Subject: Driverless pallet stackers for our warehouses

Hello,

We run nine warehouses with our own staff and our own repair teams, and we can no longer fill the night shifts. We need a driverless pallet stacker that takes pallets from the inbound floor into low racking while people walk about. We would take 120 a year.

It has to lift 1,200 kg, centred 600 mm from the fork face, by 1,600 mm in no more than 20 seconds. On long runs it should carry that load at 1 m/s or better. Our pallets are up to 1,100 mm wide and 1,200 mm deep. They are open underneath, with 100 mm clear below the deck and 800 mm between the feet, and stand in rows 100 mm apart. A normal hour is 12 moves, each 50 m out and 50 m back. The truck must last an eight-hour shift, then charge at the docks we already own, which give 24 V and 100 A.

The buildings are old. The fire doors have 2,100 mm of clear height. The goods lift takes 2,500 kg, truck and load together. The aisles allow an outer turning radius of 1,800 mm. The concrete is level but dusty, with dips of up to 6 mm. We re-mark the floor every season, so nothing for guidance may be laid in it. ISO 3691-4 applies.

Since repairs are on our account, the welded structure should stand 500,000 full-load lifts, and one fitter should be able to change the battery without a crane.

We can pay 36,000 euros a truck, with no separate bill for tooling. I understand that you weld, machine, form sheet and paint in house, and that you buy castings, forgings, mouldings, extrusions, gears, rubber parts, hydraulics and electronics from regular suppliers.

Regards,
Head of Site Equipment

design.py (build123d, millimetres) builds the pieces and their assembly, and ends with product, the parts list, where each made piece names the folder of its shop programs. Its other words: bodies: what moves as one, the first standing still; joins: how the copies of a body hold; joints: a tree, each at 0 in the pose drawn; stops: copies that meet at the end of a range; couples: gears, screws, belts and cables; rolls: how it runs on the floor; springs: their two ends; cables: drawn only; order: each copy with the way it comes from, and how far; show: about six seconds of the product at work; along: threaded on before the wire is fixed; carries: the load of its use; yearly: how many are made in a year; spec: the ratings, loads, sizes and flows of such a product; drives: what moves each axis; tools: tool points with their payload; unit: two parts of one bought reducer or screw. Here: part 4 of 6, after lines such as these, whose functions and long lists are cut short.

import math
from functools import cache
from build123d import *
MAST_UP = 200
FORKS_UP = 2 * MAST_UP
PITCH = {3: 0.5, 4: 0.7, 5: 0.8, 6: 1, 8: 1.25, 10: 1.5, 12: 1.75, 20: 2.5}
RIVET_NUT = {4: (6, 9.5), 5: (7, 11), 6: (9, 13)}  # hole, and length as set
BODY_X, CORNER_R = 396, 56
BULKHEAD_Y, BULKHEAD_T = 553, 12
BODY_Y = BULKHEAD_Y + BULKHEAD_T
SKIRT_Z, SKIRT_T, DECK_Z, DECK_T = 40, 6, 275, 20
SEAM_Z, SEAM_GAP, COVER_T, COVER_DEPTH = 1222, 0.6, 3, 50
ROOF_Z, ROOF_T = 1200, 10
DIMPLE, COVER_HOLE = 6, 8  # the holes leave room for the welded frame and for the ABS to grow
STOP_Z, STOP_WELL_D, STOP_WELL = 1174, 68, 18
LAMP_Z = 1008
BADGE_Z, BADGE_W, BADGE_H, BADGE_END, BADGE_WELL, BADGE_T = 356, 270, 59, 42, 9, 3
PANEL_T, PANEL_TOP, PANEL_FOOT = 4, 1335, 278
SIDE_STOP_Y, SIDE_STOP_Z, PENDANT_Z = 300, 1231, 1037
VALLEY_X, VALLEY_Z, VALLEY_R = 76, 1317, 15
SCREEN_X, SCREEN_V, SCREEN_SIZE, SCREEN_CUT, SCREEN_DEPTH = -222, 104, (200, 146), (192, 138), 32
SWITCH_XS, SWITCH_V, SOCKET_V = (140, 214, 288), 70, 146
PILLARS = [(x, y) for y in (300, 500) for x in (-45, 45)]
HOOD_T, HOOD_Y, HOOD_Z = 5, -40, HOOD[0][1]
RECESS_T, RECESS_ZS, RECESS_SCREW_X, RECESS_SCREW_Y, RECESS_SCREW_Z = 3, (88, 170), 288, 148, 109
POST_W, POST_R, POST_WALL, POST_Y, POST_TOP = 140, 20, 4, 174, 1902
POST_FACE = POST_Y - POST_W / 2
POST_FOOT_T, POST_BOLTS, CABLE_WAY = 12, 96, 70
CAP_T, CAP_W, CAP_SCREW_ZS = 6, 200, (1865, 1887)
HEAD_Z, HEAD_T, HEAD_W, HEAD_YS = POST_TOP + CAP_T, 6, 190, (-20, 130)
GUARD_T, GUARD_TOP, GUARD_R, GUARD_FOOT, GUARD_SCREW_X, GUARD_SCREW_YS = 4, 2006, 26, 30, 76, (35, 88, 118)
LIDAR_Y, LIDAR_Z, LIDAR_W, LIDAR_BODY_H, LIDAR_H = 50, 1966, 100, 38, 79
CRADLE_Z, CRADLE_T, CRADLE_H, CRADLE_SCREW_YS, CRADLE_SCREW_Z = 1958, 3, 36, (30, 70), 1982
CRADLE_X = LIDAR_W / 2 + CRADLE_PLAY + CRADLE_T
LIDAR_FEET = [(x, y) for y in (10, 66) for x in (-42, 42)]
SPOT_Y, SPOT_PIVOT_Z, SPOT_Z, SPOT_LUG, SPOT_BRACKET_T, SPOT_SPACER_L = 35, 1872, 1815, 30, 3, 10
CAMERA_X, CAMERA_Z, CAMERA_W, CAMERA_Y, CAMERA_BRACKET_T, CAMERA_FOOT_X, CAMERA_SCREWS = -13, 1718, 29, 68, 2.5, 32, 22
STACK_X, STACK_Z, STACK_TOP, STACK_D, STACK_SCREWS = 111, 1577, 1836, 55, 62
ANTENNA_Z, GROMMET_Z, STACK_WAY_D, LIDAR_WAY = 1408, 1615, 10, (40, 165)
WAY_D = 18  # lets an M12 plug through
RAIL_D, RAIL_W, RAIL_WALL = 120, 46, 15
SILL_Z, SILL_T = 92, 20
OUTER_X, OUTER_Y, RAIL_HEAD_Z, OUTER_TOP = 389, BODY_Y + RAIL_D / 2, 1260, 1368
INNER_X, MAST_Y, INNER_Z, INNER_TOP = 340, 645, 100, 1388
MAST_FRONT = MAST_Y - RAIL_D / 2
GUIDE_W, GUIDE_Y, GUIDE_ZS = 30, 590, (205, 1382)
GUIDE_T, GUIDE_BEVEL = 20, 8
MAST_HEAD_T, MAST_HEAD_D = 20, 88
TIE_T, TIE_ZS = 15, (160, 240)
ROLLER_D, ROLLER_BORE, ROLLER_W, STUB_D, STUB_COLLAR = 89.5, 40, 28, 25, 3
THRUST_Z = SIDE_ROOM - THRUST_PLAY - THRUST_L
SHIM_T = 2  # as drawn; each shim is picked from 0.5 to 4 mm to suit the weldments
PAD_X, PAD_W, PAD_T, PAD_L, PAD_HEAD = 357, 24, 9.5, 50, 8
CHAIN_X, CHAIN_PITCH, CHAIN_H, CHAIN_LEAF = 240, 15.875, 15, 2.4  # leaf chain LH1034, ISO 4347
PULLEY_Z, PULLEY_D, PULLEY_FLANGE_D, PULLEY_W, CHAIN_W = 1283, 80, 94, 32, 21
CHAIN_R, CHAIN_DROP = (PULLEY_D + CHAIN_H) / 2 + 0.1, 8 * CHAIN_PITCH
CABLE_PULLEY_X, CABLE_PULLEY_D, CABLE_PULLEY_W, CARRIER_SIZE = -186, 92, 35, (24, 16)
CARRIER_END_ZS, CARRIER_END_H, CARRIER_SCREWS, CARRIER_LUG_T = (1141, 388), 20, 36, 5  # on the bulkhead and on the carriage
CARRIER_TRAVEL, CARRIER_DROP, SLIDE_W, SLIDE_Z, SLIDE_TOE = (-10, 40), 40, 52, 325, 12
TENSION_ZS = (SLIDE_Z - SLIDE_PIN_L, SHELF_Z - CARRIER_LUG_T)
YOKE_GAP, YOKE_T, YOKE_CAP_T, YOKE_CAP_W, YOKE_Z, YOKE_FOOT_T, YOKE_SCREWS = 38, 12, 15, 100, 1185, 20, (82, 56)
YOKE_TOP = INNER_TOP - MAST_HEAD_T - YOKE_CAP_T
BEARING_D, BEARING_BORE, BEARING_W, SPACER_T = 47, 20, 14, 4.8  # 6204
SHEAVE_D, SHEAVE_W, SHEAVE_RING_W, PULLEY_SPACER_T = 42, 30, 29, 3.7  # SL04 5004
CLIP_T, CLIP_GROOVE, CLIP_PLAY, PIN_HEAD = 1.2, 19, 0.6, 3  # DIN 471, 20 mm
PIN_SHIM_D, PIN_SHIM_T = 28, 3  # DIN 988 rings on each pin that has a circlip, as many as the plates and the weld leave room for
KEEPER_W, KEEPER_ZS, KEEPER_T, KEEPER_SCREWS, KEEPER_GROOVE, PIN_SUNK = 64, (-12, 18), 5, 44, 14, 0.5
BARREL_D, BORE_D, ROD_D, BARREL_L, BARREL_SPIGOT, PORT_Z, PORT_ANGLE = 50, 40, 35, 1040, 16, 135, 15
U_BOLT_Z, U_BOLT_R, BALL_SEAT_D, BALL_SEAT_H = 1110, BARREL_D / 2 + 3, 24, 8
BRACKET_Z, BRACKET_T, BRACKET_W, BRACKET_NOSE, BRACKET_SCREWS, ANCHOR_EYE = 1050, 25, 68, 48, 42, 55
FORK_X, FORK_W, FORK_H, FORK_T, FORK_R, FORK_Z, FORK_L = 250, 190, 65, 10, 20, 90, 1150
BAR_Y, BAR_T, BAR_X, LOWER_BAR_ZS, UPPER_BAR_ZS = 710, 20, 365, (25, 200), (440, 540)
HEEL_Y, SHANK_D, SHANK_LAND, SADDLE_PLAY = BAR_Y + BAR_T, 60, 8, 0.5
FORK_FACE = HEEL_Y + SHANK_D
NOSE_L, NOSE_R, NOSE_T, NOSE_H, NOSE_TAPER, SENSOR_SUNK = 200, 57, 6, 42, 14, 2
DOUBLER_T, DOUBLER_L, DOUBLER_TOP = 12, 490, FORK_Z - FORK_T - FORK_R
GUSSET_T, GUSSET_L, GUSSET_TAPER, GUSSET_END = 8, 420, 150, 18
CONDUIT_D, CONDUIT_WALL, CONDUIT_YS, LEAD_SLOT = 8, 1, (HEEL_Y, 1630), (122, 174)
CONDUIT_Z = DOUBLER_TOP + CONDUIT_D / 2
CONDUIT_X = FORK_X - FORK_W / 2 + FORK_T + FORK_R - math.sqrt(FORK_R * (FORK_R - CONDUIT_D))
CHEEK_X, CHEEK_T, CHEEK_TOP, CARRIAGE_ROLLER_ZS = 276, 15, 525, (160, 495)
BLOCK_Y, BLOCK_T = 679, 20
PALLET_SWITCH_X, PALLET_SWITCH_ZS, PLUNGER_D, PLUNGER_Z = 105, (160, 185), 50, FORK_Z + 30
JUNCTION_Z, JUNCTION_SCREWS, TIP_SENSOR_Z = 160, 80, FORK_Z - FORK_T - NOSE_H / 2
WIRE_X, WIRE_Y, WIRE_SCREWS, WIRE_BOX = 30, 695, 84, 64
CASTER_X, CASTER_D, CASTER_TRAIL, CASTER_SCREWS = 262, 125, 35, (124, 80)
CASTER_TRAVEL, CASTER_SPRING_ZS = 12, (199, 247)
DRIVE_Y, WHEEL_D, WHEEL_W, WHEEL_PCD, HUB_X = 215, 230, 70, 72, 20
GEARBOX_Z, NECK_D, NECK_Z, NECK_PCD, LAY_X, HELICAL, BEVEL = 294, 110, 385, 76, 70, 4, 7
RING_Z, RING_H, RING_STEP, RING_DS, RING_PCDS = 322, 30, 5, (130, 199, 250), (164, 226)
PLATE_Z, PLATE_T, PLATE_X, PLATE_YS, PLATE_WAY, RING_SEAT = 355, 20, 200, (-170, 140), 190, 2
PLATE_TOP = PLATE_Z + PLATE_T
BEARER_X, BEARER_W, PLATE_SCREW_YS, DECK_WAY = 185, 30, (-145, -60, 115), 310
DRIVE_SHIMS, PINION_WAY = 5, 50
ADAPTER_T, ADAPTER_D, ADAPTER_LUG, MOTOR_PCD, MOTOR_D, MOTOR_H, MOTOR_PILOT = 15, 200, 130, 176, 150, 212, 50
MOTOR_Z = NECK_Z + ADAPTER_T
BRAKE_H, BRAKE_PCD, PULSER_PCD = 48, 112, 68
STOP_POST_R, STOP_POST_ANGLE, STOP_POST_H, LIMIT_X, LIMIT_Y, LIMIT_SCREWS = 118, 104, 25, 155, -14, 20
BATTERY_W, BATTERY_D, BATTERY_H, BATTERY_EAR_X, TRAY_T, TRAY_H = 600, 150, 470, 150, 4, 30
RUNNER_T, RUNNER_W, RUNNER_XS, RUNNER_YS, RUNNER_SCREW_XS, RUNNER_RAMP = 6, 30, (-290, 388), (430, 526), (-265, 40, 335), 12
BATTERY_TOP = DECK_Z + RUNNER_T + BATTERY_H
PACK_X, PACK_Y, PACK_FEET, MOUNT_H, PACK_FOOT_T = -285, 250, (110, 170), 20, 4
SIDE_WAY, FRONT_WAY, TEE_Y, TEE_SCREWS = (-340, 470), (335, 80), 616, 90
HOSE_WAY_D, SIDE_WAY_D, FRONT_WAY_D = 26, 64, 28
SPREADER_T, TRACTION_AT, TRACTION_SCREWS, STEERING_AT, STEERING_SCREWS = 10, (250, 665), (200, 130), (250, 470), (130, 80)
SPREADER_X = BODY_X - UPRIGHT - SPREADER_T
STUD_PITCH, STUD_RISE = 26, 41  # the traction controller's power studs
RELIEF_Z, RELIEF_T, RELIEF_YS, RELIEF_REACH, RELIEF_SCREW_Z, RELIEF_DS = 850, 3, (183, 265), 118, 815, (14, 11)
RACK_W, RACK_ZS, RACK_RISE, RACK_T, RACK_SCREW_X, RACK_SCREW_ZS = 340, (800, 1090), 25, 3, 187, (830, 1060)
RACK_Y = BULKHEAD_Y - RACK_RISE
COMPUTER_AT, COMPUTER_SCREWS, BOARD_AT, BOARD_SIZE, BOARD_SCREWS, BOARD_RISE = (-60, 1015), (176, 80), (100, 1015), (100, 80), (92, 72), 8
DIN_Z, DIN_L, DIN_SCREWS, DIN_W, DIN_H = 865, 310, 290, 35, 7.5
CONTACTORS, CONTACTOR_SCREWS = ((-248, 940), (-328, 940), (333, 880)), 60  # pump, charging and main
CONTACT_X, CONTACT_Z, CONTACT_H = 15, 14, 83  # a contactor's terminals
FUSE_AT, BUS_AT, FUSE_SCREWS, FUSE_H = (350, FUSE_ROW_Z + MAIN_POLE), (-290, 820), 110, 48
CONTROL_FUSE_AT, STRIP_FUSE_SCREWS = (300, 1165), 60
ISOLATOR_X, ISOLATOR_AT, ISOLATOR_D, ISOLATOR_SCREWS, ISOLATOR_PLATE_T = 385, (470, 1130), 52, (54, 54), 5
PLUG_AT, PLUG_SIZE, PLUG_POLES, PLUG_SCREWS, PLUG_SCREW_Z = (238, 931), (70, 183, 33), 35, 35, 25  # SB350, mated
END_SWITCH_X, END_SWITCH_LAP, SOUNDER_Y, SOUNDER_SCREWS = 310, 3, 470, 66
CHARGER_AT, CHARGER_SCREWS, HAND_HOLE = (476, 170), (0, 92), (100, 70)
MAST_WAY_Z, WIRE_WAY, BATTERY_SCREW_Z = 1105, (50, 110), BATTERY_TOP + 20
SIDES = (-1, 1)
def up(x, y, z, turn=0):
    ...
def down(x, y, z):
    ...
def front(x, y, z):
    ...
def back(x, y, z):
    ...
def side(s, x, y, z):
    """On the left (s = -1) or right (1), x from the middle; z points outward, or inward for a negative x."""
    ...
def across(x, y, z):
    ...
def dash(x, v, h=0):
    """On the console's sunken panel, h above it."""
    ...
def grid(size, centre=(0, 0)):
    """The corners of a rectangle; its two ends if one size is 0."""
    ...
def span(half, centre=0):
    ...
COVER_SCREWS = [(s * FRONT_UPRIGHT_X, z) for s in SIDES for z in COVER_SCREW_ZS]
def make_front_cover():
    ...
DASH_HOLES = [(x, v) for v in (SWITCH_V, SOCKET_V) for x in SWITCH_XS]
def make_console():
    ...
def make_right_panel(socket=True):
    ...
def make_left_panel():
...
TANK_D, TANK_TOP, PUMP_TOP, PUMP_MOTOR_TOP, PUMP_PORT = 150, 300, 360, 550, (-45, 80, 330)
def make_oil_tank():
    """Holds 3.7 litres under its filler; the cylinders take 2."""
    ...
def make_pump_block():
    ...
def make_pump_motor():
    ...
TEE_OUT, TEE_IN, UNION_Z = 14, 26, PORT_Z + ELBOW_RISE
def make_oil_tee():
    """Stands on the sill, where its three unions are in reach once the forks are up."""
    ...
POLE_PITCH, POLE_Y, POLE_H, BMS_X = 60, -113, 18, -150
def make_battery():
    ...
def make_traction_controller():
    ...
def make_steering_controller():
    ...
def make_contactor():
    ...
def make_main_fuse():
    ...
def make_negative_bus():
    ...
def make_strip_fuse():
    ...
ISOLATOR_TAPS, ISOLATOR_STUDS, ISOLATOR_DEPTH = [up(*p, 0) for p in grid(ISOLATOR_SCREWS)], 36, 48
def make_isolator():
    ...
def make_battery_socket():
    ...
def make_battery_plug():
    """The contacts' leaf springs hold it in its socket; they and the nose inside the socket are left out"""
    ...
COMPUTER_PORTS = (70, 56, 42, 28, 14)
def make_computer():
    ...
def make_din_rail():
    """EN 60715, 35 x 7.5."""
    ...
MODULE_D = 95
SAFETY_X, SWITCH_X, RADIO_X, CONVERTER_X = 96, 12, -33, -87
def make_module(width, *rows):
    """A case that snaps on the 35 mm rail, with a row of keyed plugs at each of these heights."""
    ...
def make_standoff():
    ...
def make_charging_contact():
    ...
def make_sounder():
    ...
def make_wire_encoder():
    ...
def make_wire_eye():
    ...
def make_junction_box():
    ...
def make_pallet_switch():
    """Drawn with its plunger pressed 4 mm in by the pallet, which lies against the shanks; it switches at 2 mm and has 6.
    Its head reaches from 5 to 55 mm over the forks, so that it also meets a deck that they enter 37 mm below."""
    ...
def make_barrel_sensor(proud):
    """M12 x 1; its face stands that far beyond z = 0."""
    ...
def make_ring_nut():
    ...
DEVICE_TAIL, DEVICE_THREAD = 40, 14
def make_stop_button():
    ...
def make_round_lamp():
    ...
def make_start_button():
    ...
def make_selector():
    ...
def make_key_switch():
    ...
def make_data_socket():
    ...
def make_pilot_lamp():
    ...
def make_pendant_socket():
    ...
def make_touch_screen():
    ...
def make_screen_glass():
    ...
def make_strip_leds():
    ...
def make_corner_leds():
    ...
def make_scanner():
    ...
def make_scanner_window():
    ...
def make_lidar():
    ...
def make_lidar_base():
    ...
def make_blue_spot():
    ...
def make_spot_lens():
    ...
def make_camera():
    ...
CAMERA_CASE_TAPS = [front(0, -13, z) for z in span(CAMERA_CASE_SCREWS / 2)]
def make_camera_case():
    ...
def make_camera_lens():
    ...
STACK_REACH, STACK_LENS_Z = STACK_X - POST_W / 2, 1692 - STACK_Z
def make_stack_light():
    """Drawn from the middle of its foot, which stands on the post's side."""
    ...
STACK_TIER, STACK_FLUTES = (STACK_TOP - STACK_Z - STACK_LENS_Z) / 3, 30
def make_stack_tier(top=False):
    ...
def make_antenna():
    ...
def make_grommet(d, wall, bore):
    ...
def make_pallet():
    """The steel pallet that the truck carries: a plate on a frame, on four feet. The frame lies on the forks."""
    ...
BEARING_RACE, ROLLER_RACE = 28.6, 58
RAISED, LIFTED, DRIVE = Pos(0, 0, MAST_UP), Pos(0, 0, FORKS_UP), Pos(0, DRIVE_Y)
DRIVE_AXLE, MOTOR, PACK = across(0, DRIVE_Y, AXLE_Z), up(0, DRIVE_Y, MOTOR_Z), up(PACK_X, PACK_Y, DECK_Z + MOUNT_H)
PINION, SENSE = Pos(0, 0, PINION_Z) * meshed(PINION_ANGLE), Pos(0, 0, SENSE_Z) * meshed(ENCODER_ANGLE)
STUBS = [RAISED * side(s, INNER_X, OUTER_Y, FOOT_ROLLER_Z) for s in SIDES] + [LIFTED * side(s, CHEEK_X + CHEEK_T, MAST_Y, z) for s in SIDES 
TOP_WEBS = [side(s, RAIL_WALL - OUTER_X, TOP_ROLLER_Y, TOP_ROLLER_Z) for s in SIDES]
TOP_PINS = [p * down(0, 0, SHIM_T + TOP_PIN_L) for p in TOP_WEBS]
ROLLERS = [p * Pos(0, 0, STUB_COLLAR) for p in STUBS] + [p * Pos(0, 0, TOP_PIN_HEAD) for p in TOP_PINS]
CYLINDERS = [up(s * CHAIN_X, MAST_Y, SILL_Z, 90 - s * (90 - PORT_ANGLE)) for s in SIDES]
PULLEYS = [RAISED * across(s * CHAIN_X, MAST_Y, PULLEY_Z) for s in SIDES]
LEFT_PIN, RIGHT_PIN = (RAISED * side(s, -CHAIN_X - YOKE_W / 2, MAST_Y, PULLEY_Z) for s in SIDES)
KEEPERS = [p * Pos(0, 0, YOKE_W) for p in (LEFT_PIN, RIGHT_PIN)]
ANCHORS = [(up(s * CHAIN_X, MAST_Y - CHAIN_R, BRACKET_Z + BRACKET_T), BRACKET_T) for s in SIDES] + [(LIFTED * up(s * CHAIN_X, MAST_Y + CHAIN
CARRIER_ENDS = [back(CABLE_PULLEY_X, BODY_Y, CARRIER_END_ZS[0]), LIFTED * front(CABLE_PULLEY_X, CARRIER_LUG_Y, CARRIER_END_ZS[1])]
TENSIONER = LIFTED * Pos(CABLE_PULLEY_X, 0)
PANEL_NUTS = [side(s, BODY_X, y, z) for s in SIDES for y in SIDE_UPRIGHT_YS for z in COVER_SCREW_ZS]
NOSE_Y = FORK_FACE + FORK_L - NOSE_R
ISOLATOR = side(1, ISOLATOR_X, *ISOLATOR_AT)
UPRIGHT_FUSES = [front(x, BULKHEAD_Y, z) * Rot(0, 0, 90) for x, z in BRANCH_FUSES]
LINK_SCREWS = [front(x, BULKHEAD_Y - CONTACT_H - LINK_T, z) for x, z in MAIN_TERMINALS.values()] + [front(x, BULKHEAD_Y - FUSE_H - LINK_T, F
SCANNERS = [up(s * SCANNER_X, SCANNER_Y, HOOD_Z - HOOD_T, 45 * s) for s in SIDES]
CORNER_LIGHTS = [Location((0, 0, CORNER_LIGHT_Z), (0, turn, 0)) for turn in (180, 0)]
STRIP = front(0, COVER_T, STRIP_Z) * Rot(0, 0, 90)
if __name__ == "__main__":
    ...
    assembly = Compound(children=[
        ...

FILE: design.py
        *[up(s * CASTER_X, DRIVE_Y, CASTER_SPRING_ZS[0]) * make_caster_spring() for s in SIDES],  # Caster spring
        *[up(s * CASTER_X, DRIVE_Y, 0) * make_caster_fork() for s in SIDES],  # Caster fork
        *[across(s * CASTER_X, DRIVE_Y + CASTER_TRAIL, CASTER_D / 2) * make_caster_wheel() for s in SIDES],  # Caster wheel
        *[down(*p, CASTER_TOP - 8) * make_cap_screw(10, 25) for p in CASTER_BOLTS],  # Caster screw
        *[up(s * BEARER_X, DRIVE_Y, DECK_Z + BEARER_H + k * SHIM_T) * make_drive_shim() for k in range(DRIVE_SHIMS) for s in SIDES],  # Drive shim
        up(0, DRIVE_Y, PLATE_Z) * make_drive_plate(),  # Drive plate-1
        *[DRIVE * up(*p, PLATE_TOP) * make_cap_screw(12, 50) for p in PLATE_BOLTS],  # Drive plate screw
        up(0, DRIVE_Y, RING_Z + RING_STEP) * make_slewing_outer(),  # Slewing outer ring-1
        up(0, DRIVE_Y, RING_Z) * make_slewing_inner(),  # Slewing inner ring-1
        *[DRIVE * up(*p, PLATE_TOP) * make_cap_screw(8, 30) for p in RING_OUTER_BOLTS],  # Outer ring screw
        *[DRIVE * up(*p, RING_Z + RING_H) * make_cap_screw(8, 70) for p in RING_INNER_BOLTS],  # Inner ring screw
        up(0, DRIVE_Y, GEARBOX_Z) * make_steering_gear(),  # Steering gear-1
        up(0, DRIVE_Y, 0) * make_gearbox(),  # Gearbox-1
        up(0, DRIVE_Y, 0) * make_input_pinion(),  # Input pinion-1
        up(0, DRIVE_Y, 0) * Pos(LAY_X, 0) * make_layshaft(),  # Layshaft-1
        DRIVE_AXLE * make_output_shaft(),  # Output shaft-1
        DRIVE_AXLE * make_drive_hub(),  # Drive hub-1
        DRIVE_AXLE * make_drive_tyre(),  # Drive tyre-1
        *[DRIVE_AXLE * down(*p, HUB_X - HUB_T) * make_cap_screw(10, 30) for p in WHEEL_BOLTS],  # Wheel bolt
        up(0, DRIVE_Y, NECK_Z) * make_motor_adapter(),  # Motor adapter-1
        *[DRIVE * up(*p, MOTOR_Z - 0.1) * make_sunk_screw(8, 25) for p in NECK_BOLTS],  # Adapter screw
        MOTOR * make_traction_stator(),  # Traction stator-1
        MOTOR * make_traction_rotor(),  # Traction rotor-1
        *[MOTOR * up(*p, 12) * make_cap_screw(8, 25) for p in MOTOR_BOLTS],  # Motor screw
        MOTOR * Pos(0, 0, MOTOR_H + 0.15) * make_brake_disc(),  # Brake disc-1
        MOTOR * Pos(0, 0, MOTOR_H) * make_brake(),  # Brake-1
        *[MOTOR * up(*p, MOTOR_H + BRAKE_H) * make_cap_screw(6, 60) for p in BRAKE_BOLTS],  # Brake screw
        MOTOR * Pos(0, 0, MOTOR_H + BRAKE_H) * make_traction_encoder(),  # Traction encoder-1
        *[MOTOR * up(*p, MOTOR_H + BRAKE_H + 2) * make_cap_screw(3, 8) for p in PULSER_BOLTS],  # Traction encoder screw
        DRIVE * up(*GEARHEAD_AT, PLATE_TOP) * make_steering_motor(),  # Steering motor-1
        PINION * make_steering_shaft(),  # Steering shaft-1
        PINION * make_key(PINION_SEAT),  # Key-1
        PINION * make_pinion(),  # Pinion-1
        PINION * Pos(0, 0, -4) * make_pinion_washer(),  # Pinion washer-1
        PINION * down(0, 0, -4) * make_cap_screw(8, 20),  # Pinion screw-1
        *[DRIVE * up(*p, PLATE_TOP + 10) * make_cap_screw(6, 25) for p in GEARHEAD_BOLTS],  # Steering motor screw
        DRIVE * up(*ENCODER_AT, PLATE_TOP) * make_steering_encoder(),  # Steering encoder-1
        SENSE * make_encoder_shaft(),  # Encoder shaft-1
        SENSE * make_encoder_pinion(),  # Encoder pinion-1
        SENSE * make_key(SENSE_SEAT),  # Encoder key-1
        SENSE * Pos(0, 0, -SENSE_WASHER_T) * make_encoder_washer(),  # Encoder washer-1
        SENSE * down(0, 0, -SENSE_WASHER_T) * make_cap_screw(4, 10),  # Encoder pinion screw-1
        *[DRIVE * up(*p, PLATE_TOP + 5) * make_cap_screw(4, 12) for p in ENCODER_BOLTS],  # Steering encoder screw
        *[DRIVE * up(*p, PLATE_TOP) * make_steering_stop() for p in STOP_POSTS],  # Steering stop
        *[DRIVE * up(*p, PLATE_TOP + STOP_POST_H) * make_cap_screw(10, 40) for p in STOP_POSTS],  # Steering stop screw
        *[DRIVE * up(s * LIMIT_X, LIMIT_Y, PLATE_TOP, 90 - 90 * s) * make_steering_limit() for s in SIDES],  # Steering limit
        *[DRIVE * up(*p, PLATE_TOP + 22) * make_cap_screw(4, 30) for p in LIMIT_BOLTS],  # Steering limit screw
        *[p * make_barrel() for p in CYLINDERS],  # Barrel
        *[p * PORT * make_port_elbow() for p in CYLINDERS],  # Port elbow
        *[RAISED * p * make_piston_rod() for p in CYLINDERS],  # Piston rod
        *[up(s * CHAIN_X, MAST_Y, U_BOLT_Z) * make_u_bolt() for s in SIDES],  # U-bolt
        *[front(x, BULKHEAD_Y, z) * make_locknut(6) for x, z in U_BOLT_HOLES],  # U-bolt nut
        RAISED * up(-INNER_X, MAST_Y, INNER_Z) * make_left_inner_rail(),  # Left inner rail-1
        RAISED * up(INNER_X, MAST_Y, INNER_Z, 180) * make_right_inner_rail(),  # Right inner rail-1
        *[RAISED * up(s * (INNER_X + GUIDE_W / 2), GUIDE_Y + GUIDE_T / 2, GUIDE_ZS[0], 90 - 90 * s) * make_guide_strip() for s in SIDES],  # Guide strip
        RAISED * up(0, MAST_Y, INNER_TOP - MAST_HEAD_T) * make_mast_head(),  # Mast head-1
        RAISED * front(0, MAST_FRONT, sum(TIE_ZS) / 2) * make_lower_tie(),  # Lower tie-1
        *[p * make_roller_stub() for p in STUBS],  # Roller stub
        *[p * make_ring(ROLLER_BORE, ROLLER_RACE, ROLLER_W) for p in ROLLERS[:6]],  # Mast roller inner
        *[p * make_ring(ROLLER_RACE + 0.2, ROLLER_D, ROLLER_W) for p in ROLLERS[:6]],  # Mast roller
        *[p * make_top_pin() for p in TOP_PINS],  # Top pin
        *[p * make_ring(ROLLER_BORE, ROLLER_RACE, ROLLER_W) for p in ROLLERS[6:]],  # Top roller inner
        *[p * make_ring(ROLLER_RACE + 0.2, ROLLER_D, ROLLER_W) for p in ROLLERS[6:]],  # Top roller
        *[p * make_roller_shim() for p in TOP_WEBS],  # Roller shim
        *[p * down(0, 0, -RAIL_WALL) * make_cap_screw(20, 35) for p in TOP_WEBS],  # Top pin screw
        *[p * Pos(0, 0, THRUST_Z) * make_thrust_plug() for p in STUBS + TOP_WEBS],  # Thrust plug
        *[p * down(0, 0, THRUST_Z - 30) * make_set_screw(10, 30) for p in STUBS],  # Thrust screw
        *[up(s * PAD_X, BODY_Y + RAIL_WALL, OUTER_TOP) * make_wear_pad() for s in SIDES],  # Wear pad
        *[up(s * PAD_X, PAD_SCREW_Y, OUTER_TOP + PAD_HEAD) * make_flange_screw(16) for s in SIDES],  # Wear pad screw
        *[RAISED * up(s * CHAIN_X, MAST_Y, YOKE_TOP) * make_yoke_cap() for s in SIDES],  # Yoke cap
        *[RAISED * across(s * CHAIN_X + x, MAST_Y, PULLEY_Z) * make_yoke_cheek() for s in SIDES for x in (-YOKE_W / 2, YOKE_GAP / 2)],  # Yoke cheek
        *[RAISED * up(s * CHAIN_X, MAST_Y, YOKE_Z) * make_yoke_foot() for s in SIDES],  # Yoke foot
        *[RAISED * down(x, MAST_Y + y, YOKE_TOP) * make_cap_screw(8, 30) for x, y in YOKE_BOLTS],  # Yoke screw
        *[RAISED * up(s * CHAIN_X, MAST_Y, z) * make_ring(13, BALL_SEAT_D, BALL_SEAT_H) for z in (YOKE_Z - BALL_SEAT_H, YOKE_Z + YOKE_FOOT_T) for s in SIDES],  # Ball seat
        *[RAISED * up(s * CHAIN_X, MAST_Y, YOKE_Z + YOKE_FOOT_T + BALL_SEAT_H, 30) * make_locknut(12) for s in SIDES],  # Rod nut
        *[p * make_chain_pulley() for p in PULLEYS],  # Chain pulley
        *[p * Pos(0, 0, -SHEAVE_W / 2) * make_ring(BEARING_BORE, BEARING_RACE, SHEAVE_W) for p in PULLEYS],  # Pulley bearing inner
        *[p * Pos(0, 0, -SHEAVE_RING_W / 2) * make_ring(BEARING_RACE + 0.2, SHEAVE_D, SHEAVE_RING_W) for p in PULLEYS],  # Pulley bearing outer
        *[p * Pos(0, 0, z) * make_pulley_spacer() for p in PULLEYS for z in (-SHEAVE_W / 2 - PULLEY_SPACER_T, SHEAVE_W / 2)],  # Pulley spacer
        LEFT_PIN * make_long_pin(),  # Long pin-1
        RIGHT_PIN * make_pulley_pin(),  # Pulley pin-1
        *[p * make_pin_keeper() for p in KEEPERS],  # Pin keeper
        *[p * up(x, 0, KEEPER_T - 0.1) * make_sunk_screw(5, 16) for p in KEEPERS for x in span(KEEPER_SCREWS / 2)],  # Keeper screw
        LEFT_PIN * Pos(0, 0, PIN_SHIM_T + LONG_GRIP + CLIP_PLAY + 0.05) * make_circlip(),  # Pulley circlip-1
        RAISED * across(CABLE_PULLEY_X, MAST_Y, PULLEY_Z) * make_cable_pulley(),  # Cable pulley-1
        *[p * make_lift_chain() for p in PULLEYS],  # Lift chain
        RAISED * across(CABLE_PULLEY_X, MAST_Y, PULLEY_Z) * make_cable_carrier(),  # Cable carrier-1
        *[p * make_carrier_end() for p in CARRIER_ENDS],  # Carrier end
        *[p * up(x, 0, 4) * make_cap_screw(4, 8) for p in CARRIER_ENDS for x, _ in grid((CARRIER_SCREWS, 0))],  # Carrier end screw
        *[up(s * CHAIN_X, MAST_Y, BRACKET_Z) * make_anchor_bracket() for s in SIDES],  # Anchor bracket
        *[back(s * CHAIN_X, BODY_Y, BRACKET_Z + BRACKET_T / 2) * make_bracket_shim() for s in SIDES],  # Bracket shim
        *[front(x, BULKHEAD_Y, z) * make_cap_screw(12, 35) for x, z in BRACKET_BOLTS],  # Bracket screw
        *[p * make_chain_anchor() for p, _ in ANCHORS],  # Chain anchor
        *[p * make_nut(12) for p, _ in ANCHORS],  # Anchor locknut
        *[p * down(0, 0, -grip) * make_nut(12) for p, grip in ANCHORS],  # Anchor nut
        LIFTED * front(0, HEEL_Y, 0) * make_lower_bar(),  # Lower bar-1

        LIFTED * front(0, HEEL_Y, 0) * make_upper_bar(),  # Upper bar-1
        *[LIFTED * across(x, MAST_Y, 0) * make_carriage_cheek() for x in (-CHEEK_X - CHEEK_T, CHEEK_X)],  # Carriage cheek
        *[LIFTED * up(s * CHAIN_X, 0, LOWER_BAR_ZS[1] - BLOCK_T) * make_anchor_block() for s in SIDES],  # Anchor block
        TENSIONER * make_carrier_lug(),  # Carrier lug-1
        TENSIONER * make_carrier_slide(),  # Carrier slide-1
        *[TENSIONER * down(*p, SLIDE_Z) * make_shoulder_screw() for p in SLIDE_PINS_AT],  # Slide screw
        *[TENSIONER * up(*p, TENSION_ZS[0]) * make_carrier_spring() for p in SLIDE_PINS_AT],  # Carrier spring
        *[LIFTED * up(s * FORK_X, HEEL_Y, FORK_Z) * make_fork() for s in SIDES],  # Fork
        *[LIFTED * back(s * CONDUIT_X, CONDUIT_YS[0], CONDUIT_Z) * make_fork_conduit() for s in SIDES],  # Fork conduit
        *[LIFTED * up(s * FORK_X, NOSE_Y, TIP_SENSOR_Z) * make_fork_nose() for s in SIDES],  # Fork nose
        *[LIFTED * front(s * FORK_X, FORK_FACE, 0) * make_shank() for s in SIDES],  # Shank
        *[LIFTED * across(s * FORK_X + x, HEEL_Y, 0) * make_heel_plate() for s in SIDES for x in (-FORK_W / 2 - FORK_T, FORK_W / 2)],  # Heel plate
        *[LIFTED * across(s * FORK_X + x, HEEL_Y, 0) * make_fork_doubler() for s in SIDES for x in (FORK_T - FORK_W / 2, FORK_W / 2 - FORK_T - DOUBLER_T)],  # Fork doubler
        *[LIFTED * across(s * FORK_X + k * (FORK_W / 2 - FORK_T - DOUBLER_T - GUSSET_T / 2) - GUSSET_T / 2, HEEL_Y, 0) * make_fork_gusset() for s in SIDES for k in SIDES],  # Fork gusset
        *[LIFTED * front(s * FORK_X, NOSE_Y + NOSE_R - NOSE_T - 1, TIP_SENSOR_Z) * make_barrel_sensor(NOSE_T + 1 - SENSOR_SUNK) for s in SIDES],  # Tip sensor
        *[LIFTED * back(s * PALLET_SWITCH_X, HEEL_Y, 0) * make_pallet_switch() for s in SIDES],  # Pallet switch
        *[LIFTED * back(x, HEEL_Y + 30, z) * make_cap_screw(5, 40) for x, z in PALLET_SWITCH_SCREWS],  # Pallet switch screw
        LIFTED * back(0, HEEL_Y, JUNCTION_Z) * make_junction_box(),  # Junction box-1
        *[LIFTED * back(x, HEEL_Y + 3, z) * make_cap_screw(5, 12) for x, z in JUNCTION_HOLES],  # Junction box screw
        LIFTED * front(WIRE_X, BAR_Y, WIRE_EYE_Z) * make_wire_eye(),  # Wire eye-1
        up(WIRE_X, WIRE_BOX_Y, SILL_Z) * make_wire_encoder(),  # Height encoder-1
        *[up(*p, SILL_Z + 3) * make_cap_screw(5, 12) for p in grid((WIRE_SCREWS, 0), (WIRE_X, WIRE_BOX_Y))],  # Height encoder screw
        *[front(x, BULKHEAD_Y, z) * make_barrel_sensor(BULKHEAD_T + 3) for x, z in END_SWITCHES],  # End switch
        LIFTED * up(0, FORK_FACE, FORK_Z) * make_pallet(),  # Pallet-1
        *[up(*p, DECK_Z) * make_rubber_mount() for p in PACK_MOUNTS],  # Rubber mount
        PACK * make_oil_tank(),  # Oil tank-1
        PACK * make_pump_block(),  # Pump block-1
        PACK * make_pump_motor(),  # Pump motor-1
        *[up(*p, DECK_Z + MOUNT_H + PACK_FOOT_T) * make_cap_screw(8, 12) for p in PACK_MOUNTS],  # Power pack screw
        up(0, TEE_Y, SILL_Z) * make_oil_tee(),  # Oil tee-1
        *[up(*p, SILL_Z + 6) * make_cap_screw(6, 16) for p in TEE_BOLTS],  # Oil tee screw
        up(0, BULKHEAD_Y, DECK_Z + RUNNER_T) * make_battery(),  # Battery-1
        *[front(s * BATTERY_EAR_X, BULKHEAD_Y - 4, BATTERY_SCREW_Z) * make_cap_screw(8, 16) for s in SIDES],  # Battery screw
        front(FUSE_AT[0], BULKHEAD_Y, FUSE_AT[1]) * Rot(0, 0, 90) * make_main_fuse(),  # Main fuse-1
        front(BUS_AT[0], BULKHEAD_Y, BUS_AT[1]) * make_negative_bus(),  # Negative bus-1
        *[front(x, BULKHEAD_Y - 8, z) * make_cap_screw(6, 16) for x, z in FUSE_HOLES],  # Fuse screw
        UPRIGHT_FUSES[0] * make_strip_fuse(),  # Steering fuse-1
        front(CONTROL_FUSE_AT[0], BULKHEAD_Y, CONTROL_FUSE_AT[1]) * make_strip_fuse(),  # Control fuse-1
        UPRIGHT_FUSES[1] * make_strip_fuse(),  # Pump fuse-1
        UPRIGHT_FUSES[2] * make_strip_fuse(),  # Charging fuse-1
        ISOLATOR * make_isolator(),  # Isolator-1
        *[ISOLATOR * p * Pos(0, 0, ISOLATOR_PLATE_T) * make_button_screw(5, 12) for p in ISOLATOR_TAPS],  # Isolator screw
        *[front(x, BULKHEAD_Y - 3, z) * make_cap_screw(5, 12) for x, z in STRIP_FUSE_HOLES],  # Fuse holder screw
        front(PLUG_AT[0], BULKHEAD_Y, PLUG_AT[1]) * make_battery_socket(),  # Battery socket-1
        front(PLUG_AT[0], BULKHEAD_Y, PLUG_AT[1]) * make_battery_plug(),  # Battery plug-1
        *[front(x, BULKHEAD_Y - PLUG_SIZE[2], z) * make_cap_screw(6, 45) for x, z in PLUG_HOLES],  # Battery socket screw
        *[front(x, BULKHEAD_Y, z) * make_contactor() for x, z in CONTACTORS],  # Contactor
        *[front(x, BULKHEAD_Y - 3, z) * make_cap_screw(5, 12) for x, z in CONTACTOR_HOLES],  # Contactor screw
        front(0, BULKHEAD_Y, 0) * make_feed_link(),  # Feed link-1
        front(0, BULKHEAD_Y, 0) * make_branch_link(),  # Branch link-1
        *[p * make_cap_screw(8, 12) for p in LINK_SCREWS[:3]],  # Link screw
        *[p * make_cap_screw(6, 12) for p in LINK_SCREWS[3:]],  # Branch screw
        across(SPREADER_X, 0, 0) * make_heat_spreader(),  # Heat spreader-1
        *[side(1, -SPREADER_X, *p) * make_cap_screw(6, 25) for p in SPREADER_BOLTS],  # Spreader screw
        up(0, 0, 0) * make_cable_bracket(),  # Cable bracket-1
        *[side(1, RELIEF_T - SPREADER_X, *p) * make_cap_screw(6, 12) for p in RELIEF_BOLTS],  # Cable bracket screw
        *[up(*p, RELIEF_Z) * make_grommet(RELIEF_DS[0], RELIEF_T, 9) for p in PHASE_WAYS],  # Phase bushing
        *[up(*p, RELIEF_Z) * make_grommet(RELIEF_DS[1], RELIEF_T, 6) for p in SIGNAL_WAYS],  # Signal bushing
        side(1, -SPREADER_X, *TRACTION_AT) * make_traction_controller(),  # Traction controller-1
        side(1, -SPREADER_X, *STEERING_AT) * make_steering_controller(),  # Steering controller-1
        *[side(1, 8 - SPREADER_X, *p) * make_cap_screw(6, 16) for p in CONTROLLER_BOLTS],  # Controller screw
        front(0, BULKHEAD_Y, 0) * make_control_plate(),  # Control plate-1
        *[front(x, RACK_Y, z) * make_rivet_nut(4) for x, z in grid(COMPUTER_SCREWS, COMPUTER_AT)],  # Computer nut
        *[front(x, RACK_Y, z) * make_rivet_nut(5) for x, z in grid((DIN_SCREWS, 0), (0, DIN_Z))],  # Mounting rail nut
        *[front(x, BULKHEAD_Y - RACK_T, z) * make_cap_screw(6, 12) for x, z in RACK_SCREWS],  # Control plate screw
        front(COMPUTER_AT[0], RACK_Y, COMPUTER_AT[1]) * make_computer(),  # Computer-1
        *[front(x, RACK_Y - 3, z) * make_cap_screw(4, 12) for x, z in grid(COMPUTER_SCREWS, COMPUTER_AT)],  # Computer screw
        front(0, RACK_Y, DIN_Z) * make_din_rail(),  # Mounting rail-1
        *[front(x, RACK_Y - 1, z) * make_button_screw(5, 12) for x, z in grid((DIN_SCREWS, 0), (0, DIN_Z))],  # Mounting rail screw
        front(SAFETY_X, RACK_Y, DIN_Z) * make_module(112.5, -25, -8, 8, 25),  # Safety controller-1
        front(SWITCH_X, RACK_Y, DIN_Z) * make_module(45, -22, -7, 8, 25),  # Network switch-1
        front(RADIO_X, RACK_Y, DIN_Z) * make_module(36, -22, 22),  # Radio-1
        front(CONVERTER_X, RACK_Y, DIN_Z) * make_module(60, -20, 0, 20),  # Converter-1
        *[front(x, RACK_Y, z) * make_standoff() for x, z in grid(BOARD_SCREWS, BOARD_AT)],  # Standoff
        front(BOARD_AT[0], RACK_Y - BOARD_RISE, BOARD_AT[1]) * make_interface_board(),  # Interface board-1
        *[front(x, RACK_Y - BOARD_RISE - BOARD_T, z) * make_cap_screw(3, 6) for x, z in grid(BOARD_SCREWS, BOARD_AT)],  # Board screw
        side(-1, BODY_X, *CHARGER_AT) * make_charging_contact(),  # Charging contact-1
        *[side(-1, BODY_X + 6, *p) * make_cap_screw(6, 12) for p in grid(CHARGER_SCREWS, CHARGER_AT)],  # Charging contact screw
        down(0, SOUNDER_Y, CASTER_TOP) * make_sounder(),  # Sounder-1
        *[down(*p, CASTER_TOP - 3) * make_cap_screw(5, 12) for p in grid((SOUNDER_SCREWS, 0), (0, SOUNDER_Y))],  # Sounder screw
        *[p * make_scanner() for p in SCANNERS],  # Scanner
        *[p * make_scanner_window() for p in SCANNERS],  # Scanner window
        *[up(s * x, y, HOOD_Z - 0.1) * make_sunk_screw(5, 12) for s in SIDES for x, y in SCANNER_BOLTS],  # Scanner screw
        *[p * make_corner_lens() for p in CORNER_LIGHTS],  # Corner lens
        *[p * make_corner_leds() for p in CORNER_LIGHTS],  # Corner LEDs
        *[up(*p, ROOF_Z) * make_pillar() for p in PILLARS],  # Pillar
        *[down(*p, ROOF_Z - ROOF_T) * make_cap_screw(6, 20) for p in PILLARS],  # Pillar screw
        up(0, 0, 0) * make_console(),  # Console-1
        *[up(*p, VALLEY_Z) * make_flange_screw(12) for p in PILLARS],  # Console screw
        dash(SCREEN_X, SCREEN_V) * make_touch_screen(),  # Touch screen-1
        dash(SCREEN_X, SCREEN_V) * make_screen_glass(),  # Screen glass-1
        dash(SCREEN_X, SCREEN_V, -SCREEN_DEPTH - SCREEN_CLAMP_T) * make_screen_clamp(),  # Screen clamp-1
        *[dash(SCREEN_X, SCREEN_V) * down(*p, -SCREEN_DEPTH - SCREEN_CLAMP_T) * make_cap_screw(4, 10) for p in SCREEN_SCREWS],  # Screen clamp screw
        *[dash(SCREEN_X, SCREEN_V) * down(*p, -COVER_T - JACK_L) * make_jack_screw() for p in SCREEN_JACKS],  # Jack screw
        *[dash(x, SWITCH_V) * make_legend_plate() for x in SWITCH_XS],  # Legend plate
        dash(SWITCH_XS[0], SWITCH_V, 1) * Rot(0, 0, -35) * make_selector(),  # Selector-1
        dash(SWITCH_XS[1], SWITCH_V, 1) * make_key_switch(),  # Key switch-1
        dash(SWITCH_XS[2], SWITCH_V, 1) * make_start_button(),  # Start button-1
        *[dash(x, SOCKET_V) * make_data_socket() for x in SWITCH_XS[:2]],  # Data socket
        dash(SWITCH_XS[2], SOCKET_V) * make_pilot_lamp(),  # Pilot lamp-1
        *[dash(x, v) * down(0, 0, -COVER_T) * make_ring_nut() for x, v in DASH_HOLES],  # Console ring nut
        up(0, POST_Y, ROOF_Z) * make_post(),  # Post-1
        up(0, POST_Y, ROOF_Z) * make_post_foot(),  # Post foot-1
        up(0, 0, POST_TOP) * make_post_cap(),  # Post cap-1
        *[side(s, -POST_INSIDE, POST_Y, POST_TOP) * make_cap_tab() for s in SIDES],  # Cap tab
        *[side(s, POST_W / 2, POST_Y, z) * make_button_screw(5, 10) for s in SIDES for z in CAP_SCREW_ZS],  # Cap screw
        *[down(*p, ROOF_Z - ROOF_T) * make_cap_screw(10, 25) for p in POST_SCREWS],  # Post screw
        up(0, 0, HEAD_Z) * make_head_plate(),  # Head plate-1
        *[up(*p, HEAD_Z + HEAD_T) * make_lidar_spacer() for p in LIDAR_FEET],  # Lidar spacer
        up(0, 0, CRADLE_Z) * make_lidar_cradle(),  # Lidar cradle-1
        *[down(*p, HEAD_Z) * make_cap_screw(5, 16) for p in LIDAR_FEET],  # Spacer screw
        *[up(*p, CRADLE_Z + CRADLE_T) * make_button_screw(5, 12) for p in LIDAR_FEET],  # Cradle screw
        up(0, LIDAR_Y, LIDAR_Z) * make_lidar(),  # Lidar-1
        up(0, LIDAR_Y, LIDAR_Z) * make_lidar_base(),  # Lidar base-1
        *[side(s, CRADLE_X, y, CRADLE_SCREW_Z) * make_button_screw(5, 10) for s in SIDES for y in CRADLE_SCREW_YS],  # Lidar screw
        up(0, 0, HEAD_Z + HEAD_T) * make_lidar_guard(),  # Lidar guard-1
        *[down(*p, HEAD_Z) * make_cap_screw(6, 20) for p in GUARD_SCREWS[:2]],  # Guard screw
        *[down(*p, POST_TOP) * make_cap_screw(6, 25) for p in GUARD_SCREWS[2:]],  # Head screw
        *[up(*p, HEAD_Z + HEAD_T + GUARD_T) * make_locknut(6) for p in GUARD_SCREWS],  # Guard nut
        up(0, SPOT_Y, SPOT_BRACKET_Z) * make_spot_spacer(),  # Spot spacer-1
        up(0, SPOT_Y, SPOT_BRACKET_Z) * make_spot_bracket(),  # Spot bracket-1
        down(0, SPOT_Y, SPOT_BRACKET_Z - SPOT_BRACKET_T) * make_cap_screw(6, 20),  # Spot bracket screw-1
        up(0, SPOT_Y, SPOT_PIVOT_Z) * make_blue_spot(),  # Blue spot-1
        up(0, SPOT_Y, SPOT_PIVOT_Z) * make_spot_lens(),  # Spot lens-1
        side(-1, SPOT_BRACKET_X, SPOT_Y, SPOT_PIVOT_Z) * make_cap_screw(6, 45),  # Spot bolt-1
        side(1, SPOT_BRACKET_X, SPOT_Y, SPOT_PIVOT_Z) * make_locknut(6),  # Spot nut-1
        up(0, 0, CAMERA_Z) * make_camera_bracket(),  # Camera bracket-1
        *[front(x, POST_FACE - CAMERA_BRACKET_T, z) * make_cap_screw(4, 8) for x, z in CAMERA_FOOT],  # Camera bracket screw
        up(CAMERA_X, CAMERA_Y, CAMERA_Z) * make_camera(),  # Camera-1
        front(CAMERA_X, CAMERA_Y - 16, CAMERA_Z) * make_camera_lens(),  # Camera lens-1
        up(CAMERA_X, CAMERA_Y, CAMERA_Z) * make_camera_case(),  # Camera case-1
        *[up(CAMERA_X, CAMERA_Y, CAMERA_Z) * p * make_button_screw(4, 6) for p in CAMERA_CASE_TAPS],  # Camera case screw
        *[across(CAMERA_SIDE + CAMERA_BRACKET_T, *p) * make_cap_screw(3, 6) for p in CAMERA_BOLTS],  # Camera screw
        up(POST_W / 2, POST_Y, STACK_Z) * make_stack_light(),  # Stack light-1
        up(STACK_X, POST_Y, STACK_Z + STACK_LENS_Z) * make_stack_tier(),  # Lower tier-1
        up(STACK_X, POST_Y, STACK_Z + STACK_LENS_Z + STACK_TIER) * make_stack_tier(),  # Middle tier-1
        up(STACK_X, POST_Y, STACK_Z + STACK_LENS_Z + 2 * STACK_TIER) * make_stack_tier(top=True),  # Upper tier-1
        *[side(1, POST_W / 2 + 6, *p) * make_button_screw(4, 12) for p in STACK_FOOT],  # Stack light screw
        *[side(s, POST_W / 2, POST_Y, ANTENNA_Z) * Rot(0, 0, turn) * make_antenna() for s, turn in ((-1, 107), (1, 0))],  # Antenna
        *[p * make_grommet(WAY_D, POST_WALL, 6) for p in (front(0, POST_FACE, SPOT_Z), side(-1, POST_W / 2, POST_Y, GROMMET_Z))],  # Grommet
        up(*LIDAR_WAY, HEAD_Z) * make_grommet(WAY_D, CAP_T, 12),  # Cap grommet-1
        *[front(x, BULKHEAD_Y, z) * make_grommet(WAY_D, BULKHEAD_T, 8) for x, z in (WIRE_WAY, (CABLE_PULLEY_X, MAST_WAY_Z))],  # Bulkhead grommet
        *[scanner_way(s) * make_grommet(WAY_D, RECESS_T, 8) for s in SIDES],  # Scanner grommet
        back(0, BODY_Y, PORT_Z) * make_grommet(HOSE_WAY_D, BULKHEAD_T, 16),  # Hose grommet-1
        up(*SIDE_WAY, DECK_Z) * make_grommet(SIDE_WAY_D, DECK_T, 56),  # Deck grommet-1
        *[up(s * FRONT_WAY[0], FRONT_WAY[1], DECK_Z) * make_grommet(FRONT_WAY_D, DECK_T, 22) for s in SIDES],  # Corner grommet
        down(0, POST_Y, ROOF_Z - ROOF_T) * make_grommet(CABLE_WAY, ROOF_T + POST_FOOT_T, 60),  # Post grommet-1
        front(0, 0, 0) * make_front_cover(),  # Front cover-1
        STRIP * make_strip_lens(),  # Strip lens-1
        STRIP * make_strip_leds(),  # Strip LEDs-1
        front(0, BADGE_WELL, BADGE_Z) * make_nameplate(),  # Nameplate-1
        front(0, 0, LAMP_Z) * make_round_lamp(),  # Round lamp-1
        *[p * make_stop_button() for p in (front(0, STOP_WELL, STOP_Z), *(side(s, BODY_X + PANEL_T, SIDE_STOP_Y, SIDE_STOP_Z) for s in SIDES))],  # Stop button
        side(1, BODY_X + PANEL_T, SIDE_STOP_Y, PENDANT_Z) * make_pendant_socket(),  # Pendant socket-1
        *[p * make_ring_nut() for p in (back(0, STOP_WELL + COVER_T, STOP_Z), back(0, COVER_T, LAMP_Z), *(side(s, -BODY_X, SIDE_STOP_Y, SIDE_STOP_Z) for s in SIDES), side(1, -BODY_X, SIDE_STOP_Y, PENDANT_Z))],  # Cover ring nut
        *[front(x, DIMPLE, z) * make_flange_screw(16) for x, z in COVER_SCREWS],  # Cover screw
        up(0, 0, 0) * make_left_panel(),  # Left panel-1
        up(0, 0, 0) * make_right_panel(),  # Right panel-1
        *[p * Pos(0, 0, PANEL_T) * make_flange_screw(16) for p in PANEL_NUTS],  # Panel screw
    ])

GREY, BLUE = "#3f464d paint", "#8fc1f7 paint"
S235, S355, DC01, C45, STAINLESS = "mild steel S235", "structural steel S355", "steel DC01", "steel C45", "stainless steel 304"
ALUMINIUM, ALUMINIUM_SHEET, ACETAL = "aluminium 6061-T6", "aluminium 5052-H32", "acetal (POM)"
CRMO = "alloy steel 42CrMo4"  # as sold, quenched and tempered to 30 HRC
STEEL, ALLOY = C45, "aluminium A380"

CASTER = "sprung twin-wheel swivel castor 125 mm, 400 kg, 12 mm travel"
SLEWING_RING = "sealed four-point slewing ring bearing 130 x 250"
GEARBOX = "helical-bevel wheel gearbox 28:1, oil filled, with taper roller bearings and lip seal"
DRIVE_WHEEL = "polyurethane drive wheel 230 x 70"
TRACTION_MOTOR = "AC traction motor 24 V 1.5 kW 2800 rpm"
BRAKE = "spring-applied brake 16 N m, 24 V 25 W"
STEERING_MOTOR = "servo gearmotor 24 V 400 W 3000 rpm with planetary gearbox 40:1"
STEERING_ENCODER = "safety-rated multi-turn absolute encoder 58 mm, keyed 10 mm shaft with M4 end thread, CANopen Safety, bus in and out, 24 V"
CYLINDER = "single-acting piston-type hydraulic cylinder 40/35 x 800 with piston seal, rod-side breather, wiper, guide bands and burst valve"
MAST_ROLLER = "sealed mast roller bearing 40 x 89.5 x 28, cylindrical tread"
SHEAVE_BEARING = "sealed full-complement roller bearing for sheaves SL04 5004-PP, 20 x 42 x 30, 53 kN static"
POWER_PACK = "hydraulic power pack 24 V 2.2 kW, 8.5 l/min, 4 l tank, with suction filter and check, relief (14 MPa), load-holding and proportional lowering valves"
BATTERY_CONNECTOR = "two-pole battery connector SB350, 350 A, with handle"
SAFETY_EDGE = "pressure-sensitive safety edge ISO 13856-2, EPDM 32 x 28 on its aluminium rail, with end caps, 8.2 kOhm and fixed lead"
SCANNER, LIDAR = "safety laser scanner 270 degrees, PL d, 8 field sets of one protective and two warning fields, 24 V 3 W", "navigation lidar 24 V 6 W"
TOUCH_SCREEN, CAMERA = "touch screen 7 inch, 24 V 8 W", "industrial camera 29 mm, PoE 3 W"
BLUE_SPOT, STACK_LIGHT = "blue LED spot 24 V 6 W", "LED stack light 55 mm, three tiers, 24 V 3 W, on a folding foot"
UP, DOWN, LEFT, RIGHT, FRONT, BACK = (0, 0, 1), (0, 0, -1), (-1, 0, 0), (1, 0, 0), (0, -1, 0), (0, 1, 0)


def made(folder, material, finish):
    return {"folder": folder, "material": material, "finish": finish}


def bought(name, material, finish, grams, **more):
    return {"bought": name, "material": material, "finish": finish, "grams": grams, **more}


def xyz(place):
    return [round(v, 3) for v in place.position]


def threads(d, depth, places, male=False, pitch=None):
    return [{"male": male, "d": d, "pitch": pitch or PITCH[d], "from": xyz(p), "to": xyz(p * Pos(0, 0, -depth))} for p in places]


DEVICE = threads(22, DEVICE_THREAD, [up(0, 0, 0)], True, 1)

def rivet_nut(d):
    length = RIVET_NUT[d][1]
    return bought(f"blind rivet nut M{d}, small head", "cold-heading steel C10C", "zinc steel", round(d ** 3 / 70, 1), set=True, threads=threads(d, length - RIVET_PLAIN, [up(0, 0, -RIVET_PLAIN)]))


def each(name, first, last):
    return [f"{name}-{k}" for k in range(first, last + 1)]


def joined(kind, copy, *others):
    return [[copy, other, kind] for other in others]


def put(copies, way=None, travel=0, **more):
    return {"put": copies, **({"from": way, "travel": travel} if way else {}), **more}


def group(name, *steps):
    return {"group": name, "steps": list(steps)}


def hinge(moves, on, at, axis=RIGHT, **more):
    return {"name": moves, "type": "hinge", "on": on, "moves": moves, "at": at, "axis": axis, **more}


def run(body, d, *corners, r=None):
    """A cable's points and directions along straight runs on one body, each corner rounded to r, or to a little over three diameters."""
    p, through = [Vector(c) for c in corners], []
    ways = [(b - a).normalized() for a, b in zip(p, p[1:])]
    marks = [(p[0], ways[0])]
    for corner, a, b in zip(p[1:], ways, ways[1:]):
        back_off = max(d, (r or 3.4 * d) * math.tan(math.radians(a.get_angle(b)) / 2))
        marks += [(corner - a * back_off, a), (corner + b * back_off, b)]
    for at, way in marks + [(p[-1], ways[-1])]:
        if not through or (at - Vector(through[-1][1])).length > 1:
            through.append([body, [round(v, 1) for v in at], [round(v, 3) for v in way]])
    return through


def cable(d, *corners, finish="black rubber", r=None):
    return {"d": d, "finish": finish, "through": run("frame", d, *corners, r=r)}


def lead(d, start, *corners, **more):
    """A cable that leaves a device along the z of its place; start: that place and the straight length."""
    place, straight = start
    return cable(d, xyz(place), xyz(place * Pos(0, 0, straight)), *corners, **more)


def tail(place, straight=35):
    """The contact block of a 22 mm device."""
    return place * down(0, 0, -DEVICE_TAIL), straight


def socket(module, x, z, straight=30):
    """The last two corners of a cable into the front of a module on the rail."""
    return [(module + x, RACK_Y - MODULE_D - reach, DIN_Z + z) for reach in (straight, 0)]


def plug(name, straight=70):
    x, z, _ = BOARD_PLUGS[name]
    return [(BOARD_AT[0] + x, RACK_Y - BOARD_RISE - BOARD_T - 7 - reach, BOARD_AT[1] + z) for reach in (straight, 0)]


def port(k, straight=32):
    """The sockets on top of the computer."""
    return [(COMPUTER_AT[0] + COMPUTER_PORTS[k], RACK_Y - 25, COMPUTER_AT[1] + 66 + reach) for reach in (straight, 0)]


def stud(k, straight):
    """The traction controller's studs, from the front: U, V, W, B+, B-, P-."""
    return [(SPREADER_X - STUD_RISE, TRACTION_AT[0] + STUD_PITCH * (k - 2), TRACTION_AT[1] + 87 + reach) for reach in (straight, 0)]


def signal(y, straight, z=0):
    return [(SPREADER_X - 82 - reach, TRACTION_AT[0] + y, TRACTION_AT[1] - 45 + z) for reach in (straight, 0)]


def servo(y, straight, z=0):
    return [(SPREADER_X - 60 - reach, STEERING_AT[0] + y, STEERING_AT[1] + z) for reach in (straight, 0)]


def contact(k, s, z, straight=45):
    return [(CONTACTORS[k][0] + s * CONTACT_X, BULKHEAD_Y - CONTACT_H - reach, CONTACTORS[k][1] + z) for reach in (straight, 0)]


def post(centre, x, height, straight=45):
    """The last two corners of a lead to the stud of a fuse or bus on the bulkhead."""
    return [(centre[0] + x, BULKHEAD_Y - height - reach, centre[1]) for reach in (straight, 0)]


def fuse_stud(centre, z, reach=0):
    """In front of a terminal of an upright fuse."""
    return centre[0], BULKHEAD_Y - FUSE_H - reach, centre[1] + z


def to_drive(k, z, *start):
    """From a socket, up through the cable bracket and on toward the steering axis."""
    x, y = SIGNAL_WAYS[k]
    return run("frame", 6, *start, (x, y, start[-1][2]), (x, y, RELIEF_Z + 38), (x - 70, y, RELIEF_Z + 38), (110, y, z), (45, y, z))


def down_post(x, y, top, bottom):
    return (x, POST_Y + y, top), (x, POST_Y + y, bottom)


def joining(d, *runs, finish="black rubber"):
    return {"d": d, "finish": finish, "through": [point for part in runs for point in part]}


def at(body, place, way):
    return [[body, list(place), [round(v, 3) for v in Vector(way).normalized()]]]


def to_lidar(d, x, in_post, *corners):
    """From the lidar's back through the cap and down the post; x: its place beside the other lead."""
    way = LIDAR_WAY[0] + x, LIDAR_WAY[1]
    return joining(d, at("frame", (32 + 2 * x, LIDAR_Y + LIDAR_W / 2, LIDAR_Z + 20), (0.4, 1, 0)), at("frame", (59 + 1.5 * x, 146, 1958), (-0.1, 0.7, -1)),
                   run("frame", d, (*way, HEAD_Z + 4), (*way, 1880), *down_post(*in_post, 1820, 1100), *corners))


def forks(d, *corners, body="carriage", r=None):
    return run(body, d, *[(x, y, z + FORKS_UP) for x, y, z in corners], r=r)


RED, BLUE_LEAD = "#b3261e rubber", "#27548a rubber"
POLE_BACK, POLE_Z, PLUG_Y = BULKHEAD_Y + POLE_Y + 14, BATTERY_TOP + POLE_H / 2, BULKHEAD_Y - PLUG_SIZE[2] / 2
(PLUG_MINUS, PLUG_PLUS), (PLUG_FOOT, PLUG_TOP) = span(PLUG_POLES / 2, PLUG_AT[0]), span(PLUG_SIZE[1] / 2, PLUG_AT[1])
PUMP_STUD_Z, PUMP_PORT_AT = DECK_Z + MOUNT_H + PUMP_MOTOR_TOP + 15, xyz(PACK * Pos(*PUMP_PORT))
TERMINAL_TOP, BRAKE_TOP = MOTOR_Z + TERMINAL_Z, MOTOR_Z + MOTOR_H + BRAKE_H
SERVO_X, SERVO_Y, SENSE_X = GEARHEAD_AT[0], DRIVE_Y + GEARHEAD_AT[1], ENCODER_AT[0]
LINK_END, PULLEY_UP = PULLEY_Z + MAST_UP - CHAIN_DROP, PULLEY_Z + MAST_UP
BOX_Y, MODULE_TOP, LIMIT_AT = HEEL_Y + 15, DIN_Z + 50, (DRIVE_Y + LIMIT_Y, PLATE_TOP + 11)
ISOLATOR_IN, ISOLATOR_OUT = [(ISOLATOR_X - ISOLATOR_DEPTH, y, ISOLATOR_AT[1]) for y in span(ISOLATOR_STUDS / 2, ISOLATOR_AT[0])]
B_MINUS, P_MINUS = (Vector(stud(k, 0)[0]) - Vector(0, 0, 6) for k in (4, 5))
HOSE_R, FERRULE_L = 85, 45
HOSE_TOP, ELBOWS = UNION_Z + FERRULE_L + HOSE_R, [xyz(p * PORT * Pos(0, 0, ELBOW_REACH))[:2] for p in CYLINDERS]

# Rails. No mains is on board, and both poles are insulated from the chassis.
#   Traction rail, 24 V, 225 A rated and 440 A peak: battery (173 Ah; 250 A, and 450 A for 10 s), plug (350 A), isolator (350 A, turned by hand
#     from outside), main fuse 250 A and main contactor (250 A), on 50 mm2 leads and two copper links. It feeds the traction controller (75 A, 250 A peak), the servo
#     drive (20 A, 60 A peak; 40 A fuse, 6 mm2) and the pump motor (120 A at 15% duty; 150 A fuse, pump contactor, 25 mm2), whose return is
#     chopped at the traction controller's P- stud.
#   Charging, 24 V 100 A: contact plate, charging contactor, 125 A fuse, 25 mm2, to the battery's side of the main contactor; back over the negative
#     bus. The computer asks the dock by radio, and the dock's pilot feeds the coil: the plate is dead elsewhere, and a flat battery is charged with the key off.
#   Key rail, 24 V 10 A: main fuse, control fuse, key switch, then the isolated converter and the logic of both drives, which stay awake in a stop.
#     From it the traction controller precharges the capacitors of both drives; the main contactor closes only when they stand at 22 V.
#   Control rail, 24 V 10 A, from the converter: safety controller, computer (40 W), network switch, radio, interface board, lidar and screen.
#   48 V, 3 W: made in the network switch for the camera (PoE). 5 V and 3.3 V, 0.1 A: made on the interface board.
# Loads and inputs
#   Traction motor: U, V, W of the traction controller, three 16 mm2 leads in a loop over the steering axis. Its encoder: that controller's
#     signal socket; the encoder's second output goes on to the safety controller.
#   Brake, 1 A: its coil lies between two outputs of the safety controller, one switching plus and one minus; either alone closes it (PL d).
#     The traction controller only asks for its release. At each start the motor pulls against the closed brake, to prove it.
#   Steering motor and its feedback, the absolute encoder and both limit switches: the servo drive.
#   Lift: the traction controller ramps the pump and the proportional lowering valve (1 A) as the computer or the hand control asks, and creeps
#     at 15 mm/s for the last 40 mm to a shelf or an end of the stroke.
#   Safety controller, 16 of 20 outputs: main and pump contactors, load-holding valve (1 A), brake (2), safe torque off of each drive (2 + 2), the
#     scanners' field choice (3 opposed pairs), the start button's lamp. It opens the pump and the valve on the computer's request over the CAN bus,
#     while no stop stands.
#   Its inputs, 31 of 40: three stop buttons and both scanners' protective fields (two channels each), their warning fields (2 + 2), safety edge (2),
#     the hand control's enabling switch (2) and stop (2), start button, selector (2), both mast end switches, the three contactors' mirror contacts,
#     the drives' ready signals (2) and the brake request.
#   Warning fields: the outer slows the truck to 0.6 m/s, the inner to 0.3; the speed monitor checks that it does.
#   Protective stop, from a protective field: the motor brakes on a monitored ramp, then torque off, brake, pump off and valve shut. The main contactor
#     stays in, and 2 s after the field has cleared the truck sounds and drives on by itself (ISO 3691-4).
#   Emergency stop, from a stop button, the hand control's stop, the safety edge or a fault: torque off, both contactors dropped, valve shut and the
#     brake's coil cut, all at once. Only the start button resets it, and a welded contactor bars the reset.
#   With the selector on manual, torque, brake, pump and valve are released only while both channels of the three-position enabling switch are closed:
#     letting go, gripping hard or pulling the plug stops the truck without the computer. The socket's cap bridges the stop channels only.
#   Its speed monitor reads the traction, steering and height encoders, and stops the truck if the steering angle differs by 3 degrees from the servo's
#     own count. It picks one of 8 field sets (two speeds, each straight, left and right; forks first; docking), and stops the truck over 0.3 m/s when
#     it runs forks first or has them above 300 mm (ISO 3691-4).
#   The computer's CAN bus: safety controller, both drives, battery, hand-control socket and interface board.
#   Lamps, strip, spot, stack light and sounder: the board's low-side outputs. Fork tip sensors and pallet switches: its inputs, over the cable pulley.
#   There is no fan.
# Signal and lamp cables have two or more cores. Each is drawn by itself; the ties that bundle them on the frame are left out
CABLES = [
    # Traction rail: battery to plug, isolator, main fuse, over the feed link to the main contactor, B+, and back from B-.
    # The battery's leads, 320 and 360 long, lie slack on its lid. The plug pulls out 33 mm with their bend still over 3 diameters, and rides out on the lid.
    cable(14, *[(-POLE_PITCH / 2, y, POLE_Z) for y in (POLE_BACK, 520)], (PLUG_MINUS, PLUG_Y, POLE_Z), (PLUG_MINUS, PLUG_Y, PLUG_FOOT)),
